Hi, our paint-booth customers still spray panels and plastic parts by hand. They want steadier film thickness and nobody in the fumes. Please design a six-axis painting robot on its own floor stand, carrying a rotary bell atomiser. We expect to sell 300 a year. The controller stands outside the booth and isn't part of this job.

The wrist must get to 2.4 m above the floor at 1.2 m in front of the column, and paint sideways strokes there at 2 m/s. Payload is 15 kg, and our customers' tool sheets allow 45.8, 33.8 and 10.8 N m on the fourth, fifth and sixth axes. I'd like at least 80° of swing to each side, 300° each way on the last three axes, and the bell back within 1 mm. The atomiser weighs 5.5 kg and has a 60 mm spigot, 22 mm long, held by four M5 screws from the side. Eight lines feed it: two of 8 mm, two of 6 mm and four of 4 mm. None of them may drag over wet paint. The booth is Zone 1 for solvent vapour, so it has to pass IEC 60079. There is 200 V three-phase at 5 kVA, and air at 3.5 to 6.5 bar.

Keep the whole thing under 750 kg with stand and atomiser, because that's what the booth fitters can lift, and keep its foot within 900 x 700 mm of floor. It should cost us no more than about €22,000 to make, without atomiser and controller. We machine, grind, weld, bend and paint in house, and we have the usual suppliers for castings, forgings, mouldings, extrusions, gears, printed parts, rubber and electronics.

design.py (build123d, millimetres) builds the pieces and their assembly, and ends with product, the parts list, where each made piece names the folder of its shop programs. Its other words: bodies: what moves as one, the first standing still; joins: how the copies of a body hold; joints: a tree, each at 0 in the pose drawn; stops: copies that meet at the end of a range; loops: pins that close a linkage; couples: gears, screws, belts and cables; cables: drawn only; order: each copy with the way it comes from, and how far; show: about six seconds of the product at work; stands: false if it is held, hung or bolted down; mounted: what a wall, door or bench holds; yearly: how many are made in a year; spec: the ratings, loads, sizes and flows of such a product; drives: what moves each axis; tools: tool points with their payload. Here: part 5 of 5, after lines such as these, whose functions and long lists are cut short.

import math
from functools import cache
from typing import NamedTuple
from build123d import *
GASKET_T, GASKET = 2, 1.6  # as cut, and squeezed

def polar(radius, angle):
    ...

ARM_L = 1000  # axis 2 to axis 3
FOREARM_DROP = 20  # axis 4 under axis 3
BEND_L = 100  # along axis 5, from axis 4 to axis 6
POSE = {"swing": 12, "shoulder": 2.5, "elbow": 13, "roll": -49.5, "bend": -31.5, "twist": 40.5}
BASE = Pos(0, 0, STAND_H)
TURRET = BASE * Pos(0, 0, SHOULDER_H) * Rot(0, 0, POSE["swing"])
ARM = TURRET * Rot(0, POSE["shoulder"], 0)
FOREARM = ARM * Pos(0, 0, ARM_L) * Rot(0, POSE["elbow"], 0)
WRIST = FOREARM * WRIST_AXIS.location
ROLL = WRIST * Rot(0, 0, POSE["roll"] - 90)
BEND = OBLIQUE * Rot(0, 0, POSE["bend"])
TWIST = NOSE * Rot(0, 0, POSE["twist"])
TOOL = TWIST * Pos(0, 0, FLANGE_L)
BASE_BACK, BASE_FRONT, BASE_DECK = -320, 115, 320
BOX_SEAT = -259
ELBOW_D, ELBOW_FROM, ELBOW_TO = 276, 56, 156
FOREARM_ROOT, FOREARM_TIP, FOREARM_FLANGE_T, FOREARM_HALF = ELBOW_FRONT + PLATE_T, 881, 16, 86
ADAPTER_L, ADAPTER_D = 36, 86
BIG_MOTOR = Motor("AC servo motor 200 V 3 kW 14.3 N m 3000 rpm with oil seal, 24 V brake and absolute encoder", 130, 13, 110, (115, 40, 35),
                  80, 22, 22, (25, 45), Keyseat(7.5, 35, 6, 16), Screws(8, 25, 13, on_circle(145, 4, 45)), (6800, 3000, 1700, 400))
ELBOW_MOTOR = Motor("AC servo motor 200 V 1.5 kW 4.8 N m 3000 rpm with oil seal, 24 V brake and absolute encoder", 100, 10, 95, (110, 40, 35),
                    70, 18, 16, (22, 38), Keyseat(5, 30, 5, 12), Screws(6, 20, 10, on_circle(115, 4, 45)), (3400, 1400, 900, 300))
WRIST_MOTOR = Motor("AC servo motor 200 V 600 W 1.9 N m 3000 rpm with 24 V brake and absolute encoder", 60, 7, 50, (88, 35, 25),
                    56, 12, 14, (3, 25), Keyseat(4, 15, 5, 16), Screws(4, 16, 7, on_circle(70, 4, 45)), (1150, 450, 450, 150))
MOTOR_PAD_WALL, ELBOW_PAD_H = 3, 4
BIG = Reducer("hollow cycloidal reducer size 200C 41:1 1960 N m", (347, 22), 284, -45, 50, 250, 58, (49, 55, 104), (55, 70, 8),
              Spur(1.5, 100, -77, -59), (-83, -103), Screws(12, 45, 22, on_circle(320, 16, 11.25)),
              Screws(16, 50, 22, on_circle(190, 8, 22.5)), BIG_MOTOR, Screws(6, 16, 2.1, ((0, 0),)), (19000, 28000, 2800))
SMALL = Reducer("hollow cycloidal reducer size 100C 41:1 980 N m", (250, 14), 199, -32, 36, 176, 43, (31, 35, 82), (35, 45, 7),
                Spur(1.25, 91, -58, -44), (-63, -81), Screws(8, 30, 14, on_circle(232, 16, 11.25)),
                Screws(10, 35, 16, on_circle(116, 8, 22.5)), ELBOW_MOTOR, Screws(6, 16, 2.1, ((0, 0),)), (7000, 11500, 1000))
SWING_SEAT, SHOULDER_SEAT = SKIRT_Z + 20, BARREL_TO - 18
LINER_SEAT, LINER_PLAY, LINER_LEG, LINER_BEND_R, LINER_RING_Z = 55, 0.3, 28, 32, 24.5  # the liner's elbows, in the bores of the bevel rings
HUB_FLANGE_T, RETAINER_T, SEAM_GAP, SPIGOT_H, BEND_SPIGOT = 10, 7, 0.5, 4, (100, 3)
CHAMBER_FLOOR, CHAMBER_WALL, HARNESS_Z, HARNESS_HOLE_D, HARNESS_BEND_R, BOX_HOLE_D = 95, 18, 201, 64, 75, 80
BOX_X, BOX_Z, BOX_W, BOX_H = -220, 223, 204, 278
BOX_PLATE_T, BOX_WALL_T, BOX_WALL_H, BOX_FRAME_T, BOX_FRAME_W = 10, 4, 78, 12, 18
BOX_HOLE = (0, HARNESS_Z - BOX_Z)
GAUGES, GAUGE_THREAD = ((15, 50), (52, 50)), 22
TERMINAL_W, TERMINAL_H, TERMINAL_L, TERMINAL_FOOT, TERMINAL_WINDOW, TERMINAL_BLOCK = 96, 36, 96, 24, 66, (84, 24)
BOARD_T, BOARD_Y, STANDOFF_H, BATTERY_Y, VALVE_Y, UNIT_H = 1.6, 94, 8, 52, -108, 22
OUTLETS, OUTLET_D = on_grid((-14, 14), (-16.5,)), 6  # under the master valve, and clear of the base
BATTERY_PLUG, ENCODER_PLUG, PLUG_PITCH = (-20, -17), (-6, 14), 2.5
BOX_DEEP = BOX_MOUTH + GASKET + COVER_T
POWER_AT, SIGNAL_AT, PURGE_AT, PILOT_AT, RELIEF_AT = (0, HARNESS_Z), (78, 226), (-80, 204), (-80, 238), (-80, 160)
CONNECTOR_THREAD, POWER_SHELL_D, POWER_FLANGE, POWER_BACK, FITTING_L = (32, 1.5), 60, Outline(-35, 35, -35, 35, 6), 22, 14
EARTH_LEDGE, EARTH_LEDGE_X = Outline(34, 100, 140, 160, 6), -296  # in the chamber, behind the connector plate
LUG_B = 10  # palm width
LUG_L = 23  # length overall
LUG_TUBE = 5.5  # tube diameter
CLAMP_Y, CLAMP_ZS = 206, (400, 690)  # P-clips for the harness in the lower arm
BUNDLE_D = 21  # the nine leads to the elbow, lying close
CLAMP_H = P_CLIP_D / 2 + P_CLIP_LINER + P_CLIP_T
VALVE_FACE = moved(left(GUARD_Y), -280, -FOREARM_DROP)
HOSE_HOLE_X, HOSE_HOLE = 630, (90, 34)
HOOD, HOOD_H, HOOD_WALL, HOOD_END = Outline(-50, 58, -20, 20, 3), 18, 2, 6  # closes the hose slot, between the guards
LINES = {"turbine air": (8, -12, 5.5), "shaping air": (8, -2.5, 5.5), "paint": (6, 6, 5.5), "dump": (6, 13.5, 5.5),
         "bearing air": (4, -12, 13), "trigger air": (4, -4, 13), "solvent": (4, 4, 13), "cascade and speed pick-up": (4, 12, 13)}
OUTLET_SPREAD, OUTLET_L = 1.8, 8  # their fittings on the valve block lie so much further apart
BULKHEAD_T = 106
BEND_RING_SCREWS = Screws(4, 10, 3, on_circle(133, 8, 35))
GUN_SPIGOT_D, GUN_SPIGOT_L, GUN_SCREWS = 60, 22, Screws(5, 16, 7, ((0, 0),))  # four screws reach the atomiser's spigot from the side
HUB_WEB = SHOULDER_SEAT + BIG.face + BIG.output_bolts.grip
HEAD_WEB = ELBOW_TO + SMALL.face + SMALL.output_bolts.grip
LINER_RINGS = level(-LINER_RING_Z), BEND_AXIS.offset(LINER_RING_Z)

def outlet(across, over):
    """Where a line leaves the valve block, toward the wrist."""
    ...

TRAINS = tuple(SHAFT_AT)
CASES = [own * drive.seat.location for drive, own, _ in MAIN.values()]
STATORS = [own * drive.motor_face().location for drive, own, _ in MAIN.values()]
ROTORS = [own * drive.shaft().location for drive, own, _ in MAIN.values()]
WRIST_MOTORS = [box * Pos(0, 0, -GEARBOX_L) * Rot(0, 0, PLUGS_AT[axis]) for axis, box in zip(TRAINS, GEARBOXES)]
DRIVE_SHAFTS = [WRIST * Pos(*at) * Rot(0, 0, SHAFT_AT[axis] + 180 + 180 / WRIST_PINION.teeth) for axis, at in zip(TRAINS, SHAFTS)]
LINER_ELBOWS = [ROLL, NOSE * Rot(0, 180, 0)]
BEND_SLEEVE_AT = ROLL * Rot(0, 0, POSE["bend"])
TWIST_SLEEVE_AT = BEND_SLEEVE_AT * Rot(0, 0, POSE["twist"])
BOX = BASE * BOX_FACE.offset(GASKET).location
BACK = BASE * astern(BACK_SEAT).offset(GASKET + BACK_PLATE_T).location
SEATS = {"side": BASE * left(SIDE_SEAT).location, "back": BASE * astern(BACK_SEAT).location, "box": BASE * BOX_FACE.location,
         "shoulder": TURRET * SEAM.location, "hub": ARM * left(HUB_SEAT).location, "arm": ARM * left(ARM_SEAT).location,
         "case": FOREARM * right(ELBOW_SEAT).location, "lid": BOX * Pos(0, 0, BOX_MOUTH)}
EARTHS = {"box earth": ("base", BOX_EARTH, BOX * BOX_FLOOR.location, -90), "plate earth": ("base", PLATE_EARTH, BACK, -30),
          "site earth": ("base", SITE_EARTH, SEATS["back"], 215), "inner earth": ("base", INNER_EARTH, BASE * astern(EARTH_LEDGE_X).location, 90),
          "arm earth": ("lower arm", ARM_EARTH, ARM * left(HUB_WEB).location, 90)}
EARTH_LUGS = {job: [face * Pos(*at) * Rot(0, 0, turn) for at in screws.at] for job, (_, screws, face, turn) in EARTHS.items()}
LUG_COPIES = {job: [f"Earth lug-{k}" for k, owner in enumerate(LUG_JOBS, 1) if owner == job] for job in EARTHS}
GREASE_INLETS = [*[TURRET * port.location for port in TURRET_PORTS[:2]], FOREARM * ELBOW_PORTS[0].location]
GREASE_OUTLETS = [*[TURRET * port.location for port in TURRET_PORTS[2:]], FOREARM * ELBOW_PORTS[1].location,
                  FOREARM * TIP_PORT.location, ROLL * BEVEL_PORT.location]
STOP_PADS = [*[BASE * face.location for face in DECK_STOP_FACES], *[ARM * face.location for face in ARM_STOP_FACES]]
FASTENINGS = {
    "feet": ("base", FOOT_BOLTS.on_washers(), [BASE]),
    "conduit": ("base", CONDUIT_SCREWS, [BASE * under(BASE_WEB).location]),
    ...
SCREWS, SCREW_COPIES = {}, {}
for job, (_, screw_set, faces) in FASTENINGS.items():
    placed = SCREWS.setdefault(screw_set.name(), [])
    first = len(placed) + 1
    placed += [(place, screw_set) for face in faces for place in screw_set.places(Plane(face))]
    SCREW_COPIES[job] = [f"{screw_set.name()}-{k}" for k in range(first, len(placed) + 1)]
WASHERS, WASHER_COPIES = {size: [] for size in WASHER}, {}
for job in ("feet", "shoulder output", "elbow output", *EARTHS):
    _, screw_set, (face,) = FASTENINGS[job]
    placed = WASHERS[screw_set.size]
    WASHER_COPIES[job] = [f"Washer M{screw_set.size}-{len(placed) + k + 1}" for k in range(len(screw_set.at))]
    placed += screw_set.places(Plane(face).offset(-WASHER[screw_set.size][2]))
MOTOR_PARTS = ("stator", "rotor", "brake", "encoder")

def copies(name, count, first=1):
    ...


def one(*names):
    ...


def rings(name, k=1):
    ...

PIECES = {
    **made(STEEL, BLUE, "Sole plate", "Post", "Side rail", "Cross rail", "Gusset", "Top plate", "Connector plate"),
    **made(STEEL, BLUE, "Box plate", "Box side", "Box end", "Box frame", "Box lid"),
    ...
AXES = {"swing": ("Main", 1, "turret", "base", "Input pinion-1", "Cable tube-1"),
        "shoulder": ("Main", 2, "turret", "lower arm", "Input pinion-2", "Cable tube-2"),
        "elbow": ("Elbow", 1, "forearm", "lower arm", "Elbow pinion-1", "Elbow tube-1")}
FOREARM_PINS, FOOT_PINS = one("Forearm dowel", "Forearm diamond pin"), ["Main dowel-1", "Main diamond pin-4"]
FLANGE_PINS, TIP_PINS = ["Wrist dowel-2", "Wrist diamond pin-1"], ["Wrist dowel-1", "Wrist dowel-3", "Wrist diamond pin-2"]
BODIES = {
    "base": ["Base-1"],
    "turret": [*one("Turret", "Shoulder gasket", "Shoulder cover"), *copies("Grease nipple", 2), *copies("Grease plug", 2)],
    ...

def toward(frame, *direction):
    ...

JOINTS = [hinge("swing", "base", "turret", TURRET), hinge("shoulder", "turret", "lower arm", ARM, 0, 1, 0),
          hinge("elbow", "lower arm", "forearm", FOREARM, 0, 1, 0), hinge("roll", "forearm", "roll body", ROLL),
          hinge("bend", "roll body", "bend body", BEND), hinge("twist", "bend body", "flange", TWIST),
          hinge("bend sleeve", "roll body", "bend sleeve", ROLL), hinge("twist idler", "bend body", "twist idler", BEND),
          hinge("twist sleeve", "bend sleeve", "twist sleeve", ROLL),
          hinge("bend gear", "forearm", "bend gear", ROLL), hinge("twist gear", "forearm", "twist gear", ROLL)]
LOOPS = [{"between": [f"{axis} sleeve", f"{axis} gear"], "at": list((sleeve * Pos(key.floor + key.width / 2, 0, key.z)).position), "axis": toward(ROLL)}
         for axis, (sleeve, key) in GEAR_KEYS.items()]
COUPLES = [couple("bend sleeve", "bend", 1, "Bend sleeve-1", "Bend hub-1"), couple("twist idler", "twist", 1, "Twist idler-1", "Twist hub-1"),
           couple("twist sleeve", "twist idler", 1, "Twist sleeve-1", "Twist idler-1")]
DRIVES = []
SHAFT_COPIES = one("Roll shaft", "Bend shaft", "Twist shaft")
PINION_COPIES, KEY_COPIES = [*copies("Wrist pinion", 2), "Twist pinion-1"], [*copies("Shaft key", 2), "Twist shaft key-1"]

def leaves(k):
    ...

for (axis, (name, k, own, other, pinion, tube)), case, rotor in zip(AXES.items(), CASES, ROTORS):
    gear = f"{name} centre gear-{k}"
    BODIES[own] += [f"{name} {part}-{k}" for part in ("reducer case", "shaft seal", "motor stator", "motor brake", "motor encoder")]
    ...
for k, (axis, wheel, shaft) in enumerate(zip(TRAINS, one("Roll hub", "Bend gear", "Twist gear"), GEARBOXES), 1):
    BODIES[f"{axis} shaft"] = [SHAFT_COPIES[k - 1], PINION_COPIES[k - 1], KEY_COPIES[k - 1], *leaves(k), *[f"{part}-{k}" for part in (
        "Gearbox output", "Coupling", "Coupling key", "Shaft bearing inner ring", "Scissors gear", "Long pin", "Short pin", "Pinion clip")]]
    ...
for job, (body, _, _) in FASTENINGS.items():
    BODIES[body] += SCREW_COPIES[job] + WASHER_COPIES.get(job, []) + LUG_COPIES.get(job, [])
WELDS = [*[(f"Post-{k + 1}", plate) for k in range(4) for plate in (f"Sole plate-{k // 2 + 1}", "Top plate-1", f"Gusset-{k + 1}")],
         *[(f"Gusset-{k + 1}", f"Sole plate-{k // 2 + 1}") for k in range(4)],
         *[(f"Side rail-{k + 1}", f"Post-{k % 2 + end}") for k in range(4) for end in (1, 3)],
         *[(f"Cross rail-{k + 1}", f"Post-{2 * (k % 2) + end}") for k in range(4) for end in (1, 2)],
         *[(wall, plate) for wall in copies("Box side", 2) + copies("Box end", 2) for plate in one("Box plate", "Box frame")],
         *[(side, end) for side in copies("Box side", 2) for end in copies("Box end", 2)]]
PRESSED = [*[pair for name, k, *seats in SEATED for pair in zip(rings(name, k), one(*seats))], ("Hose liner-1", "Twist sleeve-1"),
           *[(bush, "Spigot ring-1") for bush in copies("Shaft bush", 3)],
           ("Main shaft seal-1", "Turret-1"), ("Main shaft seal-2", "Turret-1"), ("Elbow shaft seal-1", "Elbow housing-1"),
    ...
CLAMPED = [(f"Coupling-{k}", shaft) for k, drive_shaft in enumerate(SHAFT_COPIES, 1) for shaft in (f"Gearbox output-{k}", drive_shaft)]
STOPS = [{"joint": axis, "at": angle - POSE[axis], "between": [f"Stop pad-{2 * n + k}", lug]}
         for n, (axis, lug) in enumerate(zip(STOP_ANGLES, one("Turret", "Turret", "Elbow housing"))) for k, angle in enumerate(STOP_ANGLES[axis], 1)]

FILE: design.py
# ---------------------------------------------------------------- order of assembly
def put(names, frame=None, travel=0, *direction):
    """Brings copies in from the frame's +z, or from its -z if the travel is negative."""
    step = {"put": [names] if isinstance(names, str) else names}
    if frame is not None:
        step |= {"from": [math.copysign(1, travel) * v for v in toward(frame, *direction)], "travel": abs(travel)}
    return step


def group(name, *work):
    return {"group": name, "steps": list(work)}


def fasten(job, travel=0):
    _, screws, faces = FASTENINGS[job]
    return put(SCREW_COPIES[job], faces[0], travel or screws.length + 5)


def washers(job, travel):
    return put(WASHER_COPIES[job], FASTENINGS[job][2][0], travel)


def fasten_from_the_side(job, sunk=0):
    """Screws that are set in under an overhang, one by one. The foot bolts take a ring spanner;
    in the wrist, the axis is turned until each screw lies open to a straight driver."""
    _, screws, (face,) = FASTENINGS[job]
    moves = [((0, 0, screws.length + 0.1), Vector(at).normalized() * 1.8 + (0, 0, sunk), (*at, 0)) for at in screws.at]
    return [{"put": [name], "path": [toward(face, *move) for move in path]} for name, path in zip(SCREW_COPIES[job], moves)]


def earthed(job, travel):
    return [put(LUG_COPIES[job], EARTHS[job][2], travel), washers(job, travel), fasten(job, travel)]


def with_ring(piece, seal, frame, travel):
    return group(piece, put(piece), put(seal, frame, travel))


def liner_elbow(k):
    seals = zip(copies("Liner O-ring", 2, 2 * k - 1), LINER_RINGS, (-10, 35))
    return group(f"liner elbow {k}", put(f"Liner elbow-{k}"), *[put(seal, LINER_ELBOWS[k - 1] * plane.location, travel) for seal, plane, travel in seals])


def closed(seat, gasket_name, cover, job):
    return [put(f"{gasket_name} gasket-1", SEATS[seat], 90), put(cover, SEATS[seat], 120), fasten(job)]


def motor_copies(name, k):
    return [f"{name} motor {part}-{k}" for part in MOTOR_PARTS]


def motor_with_pinion(n, axis):
    name, k, _, _, pinion, _ = AXES[axis]
    return group(f"{axis} motor", put(motor_copies(name, k)), put(pinion, ROTORS[n], 40), put(f"End washer-{n + 1}", ROTORS[n], 20), fasten(f"{axis} pinion"))


def reducer_steps(n, axis):
    name, k, _, _, _, tube = AXES[axis]
    return [put(f"{name} shaft seal-{k}", CASES[n], 150),
            put([f"{name} {part}-{k}" for part in ("reducer case", "reducer carrier", "centre gear")], CASES[n], 130),
            fasten(f"{axis} case"), with_ring(tube, f"{name} tube O-ring-{k}", CASES[n], 10), put(f"@{tube}", CASES[n], 180), fasten(f"{axis} tube"),
            put(f"Main diamond pin-{n + 1}", CASES[n], 20)]


def shaft_steps(k):
    """A drive shaft is clamped in its coupling in the open, before the forearm goes over it."""
    name, shaft = SHAFT_COPIES[k - 1], DRIVE_SHAFTS[k - 1]
    return [group(name, put(name), put(f"Coupling key-{k}", shaft, 20, 1, 0, 0)), put(f"@{name}", shaft, 40), fasten(f"{TRAINS[k - 1]} coupling", 35)]


def pinion_steps(k):
    """From the forearm's tip; bearing and pinion go on warm."""
    name, shaft = PINION_COPIES[k - 1], DRIVE_SHAFTS[k - 1]
    return [put(f"Drive shaft seal-{k}", shaft, 120), put(rings("Shaft", k), shaft, 110),
            {"put": [KEY_COPIES[k - 1]], "path": [toward(shaft, 20, 0, 0), toward(shaft, 0, 0, 100)]},
            group(name, put(name), *[put(part, shaft, 15) for part in (f"Long pin-{k}", f"Scissors gear-{k}", f"Short pin-{k}", *leaves(k))]),
            put(f"@{name}", shaft, 100), put(f"Pinion clip-{k}", shaft, 80)]


FLOOR = Pos(0, 0, 0)
STAND_STEPS = [
    put("Sole plate-1"), put(copies("Post", 2), FLOOR, 50), put(["Cross rail-1", "Cross rail-3"], FLOOR, -150, 1, 0, 0),
    put(copies("Side rail", 4), FLOOR, 50, 1, 0, 0), put(copies("Post", 2, 3), FLOOR, 50, 1, 0, 0), put("Sole plate-2", FLOOR, 150, 1, 0, 0),
    put(["Cross rail-2", "Cross rail-4"], FLOOR, 150, 1, 0, 0), put(copies("Gusset", 2), FLOOR, -150, 1, 0, 0),
    put(copies("Gusset", 2, 3), FLOOR, 150, 1, 0, 0), put("Top plate-1", FLOOR, 50), put(FOOT_PINS, FLOOR, 20)]
TURRET_STEPS = [
    put("Turret-1"), motor_with_pinion(0, "swing"), put("@swing motor", TURRET, 420), fasten("swing motor", 360),
    motor_with_pinion(1, "shoulder"), put("@shoulder motor", CASES[1], -360), fasten("shoulder motor", 300),
    *reducer_steps(0, "swing"), *reducer_steps(1, "shoulder"), put("Base-1", BASE, -100), fasten("swing output", 320),
    {"put": ["Conduit-1"], "path": [[27, 0, 0], [0, 0, -BASE_DECK]]}, fasten("conduit", 320), put("Conduit sleeve-1", BACK, 240)]
BOX_STEPS = [
    group("base box", put("Box plate-1"), put(copies("Box side", 2), BOX, 30), put(copies("Box end", 2), BOX, 100), put("Box frame-1", BOX, 30)),
    put("Box gasket-1", BOX, 90), put("@base box", BOX, 120), fasten("box", 140), *earthed("box earth", 110),
    group("terminals", put("Terminal box-1"), put("Terminal block-1", BOX, 20), fasten("terminal block", 50)),
    {"put": ["Master valve-1"], "path": [toward(BOX, 0, 14, 0), toward(BOX, 0, 0, 110)]},
    put("@terminals", BOX, 110), fasten("terminal box", 110), put("Backup battery-1", BOX, 110), fasten("battery and valve", 110),
    put(copies("Standoff", 4), BOX, 110), put("Battery board-1", BOX, 110), fasten("board", 110),
    group("lid", put("Box lid-1"), put(copies("Pressure switch", 2), BOX, 40), put(copies("Panel nut", 2), BOX, -40)),
    *closed("lid", "Lid", "@lid", "lid")]
ELBOW_STEPS = [
    put("Elbow housing-1"), motor_with_pinion(2, "elbow"), put("@elbow motor", CASES[2], -260), fasten("elbow motor", 220), *reducer_steps(2, "elbow"),
    put(FOREARM_PINS, WRIST, 30),
    group("wrist drives", put("Motor plate-1"), *[put([f"Gearbox {part}-{k}" for part in ("case", "input", "output")], WRIST, -60) for k in (1, 2, 3)],
          fasten("gearboxes"), *[put(motor_copies("Wrist", k), WRIST, -180) for k in (1, 2, 3)], fasten("wrist motors", 170),
          put(copies("Coupling", 3), WRIST, 40)),
    put("@wrist drives", WRIST, 230), *[step for k in (1, 2, 3) for step in shaft_steps(k)],
    put("Forearm-1", WRIST, 670), fasten("forearm"), put("Sleeve seal-1", WRIST, 110), *[step for k in (3, 2, 1) for step in pinion_steps(k)],
    put(TIP_PINS, WRIST, 30),
    group("spigot ring", put("Spigot ring-1"), put(copies("Shaft bush", 3), WRIST, -20)), put("@spigot ring", WRIST, 30)]
BEND_STEPS = [
    put("Bend body-1"), put(["Idler shim-2", "Wrist dowel-5"], BEND, -20), liner_elbow(2),
    group("idler", put("Twist idler-1"), put(rings("Idler", 2), BEND, 30), put(rings("Idler"), BEND, -60), put("@liner elbow 2", BEND, 50)),
    put("@idler", BEND, -90), group("bend hub", put("Bend hub-1"), put("Idler shim-1", BEND, 40)), put("@bend hub", BEND, -60), fasten("bend hub", 50),
    with_ring("Bend retainer-1", "Bend X-ring-1", BEND, 10), put("@Bend retainer-1", BEND, -50), put(rings("Bend"), BEND, -40), put("Bend nut-1", BEND, -30)]
WRIST_STEPS = [
    put("Roll hub-1"),
    group("bend sleeve", put("Bend sleeve-1"), put("Bend shim-1", ROLL, -130), put(rings("Sleeve"), ROLL, -130)),
    put("@bend sleeve", ROLL, 130), put("Pilot ring-1", ROLL, 60),
    group("twist sleeve", put("Twist sleeve-1"), put("Twist shim-1", ROLL, -200), put(rings("Core", 2), ROLL, -200)), put("@twist sleeve", ROLL, 210),
    group("roll body", put("Roll body-1"), put("Wrist dowel-4", ROLL, -20)), put("@roll body", ROLL, 50), fasten("roll hub", 170),
    with_ring("Wrist housing-1", "Roll X-ring-1", ROLL, 15), put("@Wrist housing-1", ROLL, -170), put(rings("Roll"), ROLL, -140), put("Roll nut-1", ROLL, -130),
    put(rings("Tail"), ROLL, -90), {"put": ["Gear key-1"], "path": [toward(BEND_SLEEVE_AT, 3, 0, 0), toward(ROLL, 0, 0, -80)]},
    put("Bend gear-1", ROLL, -80), put(rings("Core"), ROLL, -60),
    put("Gear key-2", TWIST_SLEEVE_AT, 70, 1, 0, 0), put("Twist gear-1", ROLL, -50), put("Sleeve nut-1", ROLL, -30), put("Hose liner-1", ROLL, -200),
    liner_elbow(1), {"put": ["@liner elbow 1"], "path": [toward(ROLL, 0, 0, 13), toward(BEND, 0, 0, 90)]},
    group("bend unit", *BEND_STEPS), put("@bend unit", BEND, 60), *fasten_from_the_side("bend retainer", RETAINER_T - BEND_RING_SCREWS.grip),
    group("twist unit", put("Twist hub-1"), put(rings("Twist"), TWIST, 20), put("Wrist dowel-6", TWIST, 20)), put("@twist unit", TWIST, 40),
    with_ring("Twist retainer-1", "Twist X-ring-1", TWIST, 10), put("@Twist retainer-1", TWIST, 20), fasten("twist retainer"),
    group("tool flange", put("Tool flange-1"), put(FLANGE_PINS, TOOL, 20)), put("@tool flange", TWIST, 30), fasten("flange", 45)]
# The elbow unit is built with the forearm upright. The wrist slides into mesh with the three brakes lifted
ORDER = [
    *STAND_STEPS, group("base and turret", *TURRET_STEPS), put("@base and turret", FLOOR, 100),
    *[put(WASHER_COPIES["feet"][k::2], FLOOR, way, 0, 1, 0) for k, way in enumerate((-80, 80))], *fasten_from_the_side("feet"),
    *[put(f"Stop pad-{k}", place, 25) for k, place in enumerate(STOP_PADS[:2], 1)],
    group("lower arm", put("Lower arm-1"), *[put(f"Stop pad-{k}", place, 25) for k, place in enumerate(STOP_PADS[2:], 3)]),
    put("@lower arm", CASES[1], 80), washers("shoulder output", 160), fasten("shoulder output", 160), *earthed("arm earth", 130),
    group("elbow", *ELBOW_STEPS), put("@elbow", CASES[2], -80), washers("elbow output", 150), fasten("elbow output", 150),
    group("wrist", *WRIST_STEPS), put("@wrist", WRIST, 130), *fasten_from_the_side("wrist"),
    *BOX_STEPS, *earthed("inner earth", 60), *closed("back", "Connector", "Connector plate-1", "connector plate"),
    put(one("Connector", "Air fitting", "Pilot fitting", "Relief valve"), BACK, 40), put("Power connector-1", BACK, 40), fasten("power connector", 40),
    *earthed("plate earth", 40), *earthed("site earth", 40),
    *[put([f"P-clip band-{k}", f"P-clip liner-{k}"], SEATS["arm"], 140) for k in (1, 2)], fasten("harness", 140),
    *[put(f"Grease {part}-{k}", port, 25) for part, ports in (("nipple", GREASE_INLETS), ("plug", GREASE_OUTLETS)) for k, port in enumerate(ports, 1)],
    *closed("side", "Side", "Side cover-1", "side cover"), *closed("shoulder", "Shoulder", "Shoulder cover-1", "shoulder cover"),
    *closed("hub", "Hub", "Hub cover-1", "hub cover"), *closed("arm", "Arm", "Arm cover-1", "arm cover"),
    *closed("arm", "Elbow", "Elbow cover-1", "elbow cover"), *closed("case", "Case", "Motor case-1", "motor case"),
    put(["Valve block-1", "Hose hood-1", *copies("Hose guard", 2)], FOREARM, 40, 0, 1, 0), fasten("valve block"), fasten("hood"), fasten("guards"),
    put("Hose bridge-1", FOREARM, 30, 0, 1, 0), fasten("bridge"),
    put("Adapter-1", TOOL, 30), fasten("adapter", 50), put("Wrist dowel-7", TOOL, 20),
    put(one("Atomiser neck", "Electrode ring", "Bell shroud", "Bell cup"), TOOL, 40),
    *[put(screw, face, 30) for screw, face in zip(SCREW_COPIES["atomiser"], FASTENINGS["atomiser"][2])]]

# ---------------------------------------------------------------- cables
def way(body, frame, *rows):
    """Rows of (point, heading) in a link's frame."""
    return [[body, list((frame * Pos(*point)).position), toward(frame, *Vector(heading).normalized())] for point, heading in rows]


def cable(d, finish, *through):
    return {"d": d, "finish": finish, "through": list(through)}


def into_plug(body, frame, motor, socket, heading):
    return way(body, frame, (tuple(Vector(motor.sockets()[socket]) - Vector(heading) * motor.plug / 2), heading))


BLOCK_FACE = BOX_SEAT - GASKET - BOX_PLATE_T - TERMINAL_H
SWING_EXIT, SHOULDER_ENTRY, ELBOW_EXIT = SWING_SEAT - BIG.wall[1], SHOULDER_SEAT + BIG.wall[1], ELBOW_TO + SMALL.wall[1] + ELBOW_PAD_H
HARNESS_Y = 270  # in the lower arm
FORWARD, LEFTWARD, RIGHTWARD, UPWARD, DOWNWARD = (1, 0, 0), (0, 1, 0), (0, -1, 0), (0, 0, 1), (0, 0, -1)


def from_terminals(a, b):
    """a and b are a lead's place in the harness."""
    return way("base", BASE, ((BOX_X - b, BLOCK_FACE, HARNESS_Z - a), LEFTWARD), ((BOX_X - b, -80, HARNESS_Z - a), LEFTWARD))


def from_power(a, b):
    return way("base", BACK, ((POWER_AT[0] - b, POWER_AT[1] - a, -POWER_BACK), DOWNWARD))


def at_lug(job, k, heading):
    """The end of a lug's barrel: 1 leaves it, -1 enters it."""
    return way(EARTHS[job][0], EARTH_LUGS[job][k], ((LUG_L - LUG_B / 2, 0, LUG_TUBE / 2), (heading, 0, 0)))


def through_swing(a, b):
    return [*way("base", BASE, ((BOX_X + 80, b, HARNESS_Z - a), FORWARD), ((-HARNESS_BEND_R, b, HARNESS_Z - a), FORWARD),
                 ((a, b, HARNESS_Z + HARNESS_BEND_R), UPWARD)),
            *way("turret", TURRET, ((a, b, SWING_EXIT), UPWARD))]


def through_shoulder(a, b):
    return [*way("turret", TURRET, ((a, b, -SHOULDER_ENTRY), UPWARD), ((a, SHOULDER_ENTRY, -b), LEFTWARD)),
            *way("lower arm", ARM, ((a, HUB_WEB - 8, -b), LEFTWARD))]


def up_the_arm(a, b, clipped=(0, 0)):
    """In the P-clips the leads close up to their clipped places."""
    return [*through_shoulder(a, b),
            *way("lower arm", ARM, ((a, HARNESS_Y + 8 + b, 46), UPWARD), ((a, HARNESS_Y + b, 260), UPWARD),
                 *[((clipped[0], CLAMP_Y + CLAMP_H + clipped[1], z), UPWARD) for z in (CLAMP_ZS[0] - 15, CLAMP_ZS[1] + 15)],
                 ((a, HARNESS_Y + b, 830), UPWARD), ((a, HARNESS_Y + b, ARM_L - 55), UPWARD), ((a, HEAD_WEB, ARM_L + b), RIGHTWARD)),
            *way("forearm", FOREARM, ((a, ELBOW_EXIT, b), RIGHTWARD))]


def to_turret(source, angle):
    at = polar(19, angle)
    return [*source(*at), *through_swing(*at)]


def to_elbow(d, finish, source, angle, plug, *rows):
    at = polar(10, angle)
    return cable(d, finish, *source(*at), *through_swing(*at), *up_the_arm(*at, polar((BUNDLE_D - d) / 2, angle)), *way("forearm", FOREARM, *rows), *plug)


def paint_line(across, over):
    """From its fitting on the valve block along the forearm, in through the hood, and through the wrist's liner."""
    y, z, aside = FOREARM_HALF + over, across - FOREARM_DROP, over - HOOD_H / 2
    shift, rows = Vector(toward(FOREARM, 0, aside, across)), []
    for body, frame, height, before in (("roll body", ROLL, -LINER_LEG, ROLL), ("bend body", BEND, LINER_LEG, ROLL), ("bend body", BEND, BEND_L - LINER_LEG, BEND),
                                        ("flange", TWIST, LINER_LEG, BEND), ("flange", TOOL, ADAPTER_L - GUN_SPIGOT_L, TWIST)):
        mitre = (Vector(toward(before)) + Vector(toward(frame))).normalized()
        shift -= mitre * 2 * shift.dot(mitre)  # the bundle keeps its section round each bend
        rows.append([body, list((frame * Pos(0, 0, height)).position + shift), toward(frame)])
    return [*way("forearm", FOREARM * VALVE_FACE.location * outlet(across, over).location, ((0, 0, OUTLET_L), UPWARD)),
            *way("forearm", FOREARM, ((400, y, z), FORWARD), ((HOSE_HOLE_X - 42, y, z), FORWARD), ((HOSE_HOLE_X + 40 + aside / 2, 45 + aside, z), (1, -1, 0)),
                 ((FOREARM_TIP - BULKHEAD_T - 10, aside, z), FORWARD)), *rows]


POWER, SIGNAL, EARTH, AIR = "orange rubber", "green rubber", "#b8c820 rubber", "#40a0e0 plastic"
BOARD_TOP, BLOCK_MID = BOX_PLATE_T + STANDOFF_H + BOARD_T, BOX_PLATE_T + TERMINAL_H + 8
BLOCK_EDGE, TRUNK_Z, ARM_BOND = TERMINAL_BLOCK[0] / 2, SIGNAL_AT[1], polar(19, 225)
# Supply rails, all from the cabinet (200 V three-phase, 5 kVA).
# Power connector; each motor's orange cable is crimped straight to its contacts, so no power reaches the base box:
#   motor phases 200 V, one amplifier each: swing and shoulder 17 A (45 A peak), elbow 9 A (26 A) on the 46 A contacts; wrist 3 x 4 A (12 A)
#   brakes 24 V 3.5 A from the brake supply, one output each, as a pair in each orange cable
#   protective earth on the leading contact, with the earth cores of the orange cables and a lead to the earth ledge in the base
# Earth, 6 mm2: the site's conductor goes to the bare pad on the base's back; leads bond the connector plate to that pad,
#   and the base box and the lower arm to the ledge. Turret and elbow housing are earthed through their motors' bare flanges.
# Signal connector and terminal block, intrinsically safe only, each circuit behind a barrier in the cabinet and in a screened cable (43 of 64 ways):
#   encoders 5 V 0.15 A each, one green cable each; master valve 12 V 35 mA; two pressure switches 8 V 3 mA
#   encoder backup 3.6 V, under 1 mA, from the battery through the battery board into the green cables
# Atomiser: 24 V 2 A from the paint controller to the cascade in its neck, which makes the electrodes' high voltage there.
#   This lead comes with paint, solvent and air in the booth's bundle, which is clamped to the tapped pads of base, turret and lower arm
#   and ends at the valve block; the bundle belongs to the site.
# The stop buttons and the pressure switches open the cabinet's contactors, which cuts the amplifiers and sets the brakes.
CABLES = [
    cable(10, "grey rubber", *way("base", BACK, ((*SIGNAL_AT, -FITTING_L), DOWNWARD)),
          *way("base", BASE, ((BOX_X, -170, TRUNK_Z), RIGHTWARD), ((BOX_X, BLOCK_FACE, TRUNK_Z), RIGHTWARD))),
    cable(10, POWER, *to_turret(from_power, 135), *way("turret", TURRET, ((-62, 20, -52), (-1, 0, 0.6))), *into_plug("turret", STATORS[0], BIG_MOTOR, 0, RIGHTWARD)),
    cable(5, SIGNAL, *to_turret(from_terminals, 100), *way("turret", TURRET, ((-50, 26, 0), (-1, 0, 1.5))), *into_plug("turret", STATORS[0], BIG_MOTOR, 1, RIGHTWARD)),
    cable(10, POWER, *to_turret(from_power, 0), *into_plug("turret", STATORS[1], BIG_MOTOR, 0, RIGHTWARD)),
    cable(5, SIGNAL, *to_turret(from_terminals, -35), *way("turret", TURRET, ((40, -70, -80), (0.3, -1, 0.3))), *into_plug("turret", STATORS[1], BIG_MOTOR, 1, RIGHTWARD)),
    to_elbow(8, POWER, from_power, 158, into_plug("forearm", STATORS[2], ELBOW_MOTOR, 0, DOWNWARD), ((-50, 36, 18), (-1, -0.3, 0))),
    to_elbow(5, SIGNAL, from_terminals, 210, into_plug("forearm", STATORS[2], ELBOW_MOTOR, 1, RIGHTWARD),
             ((-20, 0, 12), (-0.3, -1, 0.3)), ((-56, -84, 24), (-1, -0.7, 0))),
    to_elbow(6, POWER, from_power, 98, into_plug("forearm", WRIST_MOTORS[0], WRIST_MOTOR, 0, (-1, 0, 0)), ((44, 34, 30), (1, -0.3, 0))),
    to_elbow(5, SIGNAL, from_terminals, 56, into_plug("forearm", WRIST_MOTORS[0], WRIST_MOTOR, 1, (-1, 0, 0))),
    to_elbow(6, POWER, from_power, -34, into_plug("forearm", WRIST_MOTORS[1], WRIST_MOTOR, 0, LEFTWARD), ((48, 14, -14), (1, -0.8, -0.2))),
    to_elbow(5, SIGNAL, from_terminals, 247, into_plug("forearm", WRIST_MOTORS[1], WRIST_MOTOR, 1, LEFTWARD)),
    to_elbow(6, POWER, from_power, 14, into_plug("forearm", WRIST_MOTORS[2], WRIST_MOTOR, 0, (-1, 0, 0)), ((50, 46, 8), FORWARD)),
    to_elbow(5, SIGNAL, from_terminals, 284, into_plug("forearm", WRIST_MOTORS[2], WRIST_MOTOR, 1, UPWARD), ((2, 54, -18), (0.2, -1, -1))),
    cable(4, EARTH, *from_power(0, 0), *way("base", BASE, ((EARTH_LEDGE_X + 10, -25, HARNESS_Z - 6), (0, -1, -0.5))), *at_lug("inner earth", 0, -1)),
    cable(4, EARTH, *at_lug("inner earth", 1, 1), *way("base", BASE, ((EARTH_LEDGE_X + 25, -62, 190), (1, 0.3, 0.2))), *through_swing(*ARM_BOND),
          *through_shoulder(*ARM_BOND), *way("lower arm", ARM, ((ARM_BOND[0], HUB_WEB + 14, -8), DOWNWARD)), *at_lug("arm earth", 0, -1)),
    cable(4, EARTH, *at_lug("inner earth", 2, 1), *way("base", BASE, ((BOX_X - 30, -160, HARNESS_Z), RIGHTWARD)),
          *way("base", BOX, ((-30, BOX_HOLE[1], -4), UPWARD), ((-32, BOX_HOLE[1] + 17, BOX_PLATE_T + 3), (-0.2, 1, 0))), *at_lug("box earth", 0, -1)),
    cable(4, EARTH, *at_lug("plate earth", 0, 1), *way("base", BACK, ((105, 96, 0), FORWARD)), *at_lug("site earth", 0, -1)),
    # Purge air goes by tube to the elbow housing, comes back round the harness through arm, turret, conduit and base,
    # and leaves the box through the master valve. The second tube pilots that valve; shut, it keeps the pressure that the switches watch.
    # The relief valve passes more than the 6 mm tube can bring at the full supply pressure.
    cable(6, AIR, *way("base", BACK, ((*PURGE_AT, -FITTING_L), DOWNWARD)), *through_swing(0, 0), *up_the_arm(0, 0),
          *way("forearm", FOREARM, ((0, 30, 0), RIGHTWARD))),
    cable(4, AIR, *way("base", BACK, ((*PILOT_AT, -FITTING_L), DOWNWARD)), *way("base", BASE, ((BOX_X, -20, HARNESS_Z - 32), RIGHTWARD)),
          *way("base", BOX, ((0, BOX_HOLE[1] - 32, 0), UPWARD), ((0, VALVE_Y + 16, BOX_PLATE_T + 17), RIGHTWARD))),
    *[cable(2, colour, *way("base", BOX, ((x, BATTERY_Y, BOX_PLATE_T + UNIT_H), UPWARD), ((x, BATTERY_Y + 12, 44), LEFTWARD),
                            ((x, BOARD_Y + BATTERY_PLUG[1], BOARD_TOP), DOWNWARD)))
      for x, colour in ((BATTERY_PLUG[0], "red rubber"), (BATTERY_PLUG[0] + PLUG_PITCH, "black rubber"))],
    cable(5, "grey rubber", *way("base", BOX * Pos(ENCODER_PLUG[0], 0), ((0, BOARD_Y + ENCODER_PLUG[1], BOARD_TOP), UPWARD),
                                 ((0, BOARD_Y - 22, BLOCK_MID), RIGHTWARD), ((0, BOX_HOLE[1] + BLOCK_EDGE, BLOCK_MID), RIGHTWARD))),
    *[cable(4, "grey rubber", *way("base", BOX, ((x, y, BOX_DEEP - 26), DOWNWARD), ((0.7 * x, BOX_HOLE[1] + BLOCK_EDGE, BLOCK_MID), RIGHTWARD)))
      for x, y in GAUGES],
    cable(4, "grey rubber", *way("base", BOX, ((0, VALVE_Y + 15, BLOCK_MID), LEFTWARD), ((0, BOX_HOLE[1] - BLOCK_EDGE, BLOCK_MID), LEFTWARD))),
    *[cable(d, "black rubber" if "cascade" in name else "white plastic", *paint_line(*at)) for name, (d, *at) in LINES.items()],
]

product = {
    "name": "Six-axis hollow-wrist painting robot",
    "yearly": 300,
    "pieces": PIECES,
    "bodies": BODIES,
    "joins": [*[[*pair, "weld"] for pair in WELDS], *[[*pair, "press"] for pair in PRESSED], *[[*pair, "clamp"] for pair in CLAMPED]],
    "joints": JOINTS,
    "stops": STOPS,
    "loops": LOOPS,
    "couples": COUPLES,
    "drives": DRIVES,
    "tools": [{"on": "Tool flange-1", "at": list(TOOL.position), "payload_kg": 15}],
    "cables": CABLES,
    "order": ORDER,
    "show": [{"move": {"swing": 40, "shoulder": 20, "elbow": -15, "roll": 45, "bend": -20, "twist": -20}, "seconds": 1.3},
             {"move": {"swing": -55, "shoulder": 20, "elbow": -15, "roll": -45, "bend": 35, "twist": 20}, "seconds": 1.7},
             {"move": {"swing": -55, "shoulder": 42, "elbow": -52, "roll": 0, "bend": 70, "twist": -70}, "seconds": 0.8},
             {"move": {"swing": 35, "shoulder": 42, "elbow": -52, "roll": 90, "bend": -45, "twist": -35}, "seconds": 1.6},
             {"move": dict.fromkeys(POSE, 0), "seconds": 1.1}],
    "stands": False,  # eight floor anchors hold it; they belong to the site
    "mounted": copies("Sole plate", 2),
    "spec": {"grams": 540000 + 120000 + 5500, "volts": 200, "watts": 5000,
             "flows": [{"of": "air", "bar": 0.2, "bore": OUTLET_D, "in": list((FOREARM * Pos(0, 20, 0)).position),
                        "out": list((BOX * Pos(46, VALVE_Y - 12, BOX_PLATE_T + UNIT_H / 2)).position)}]},
}
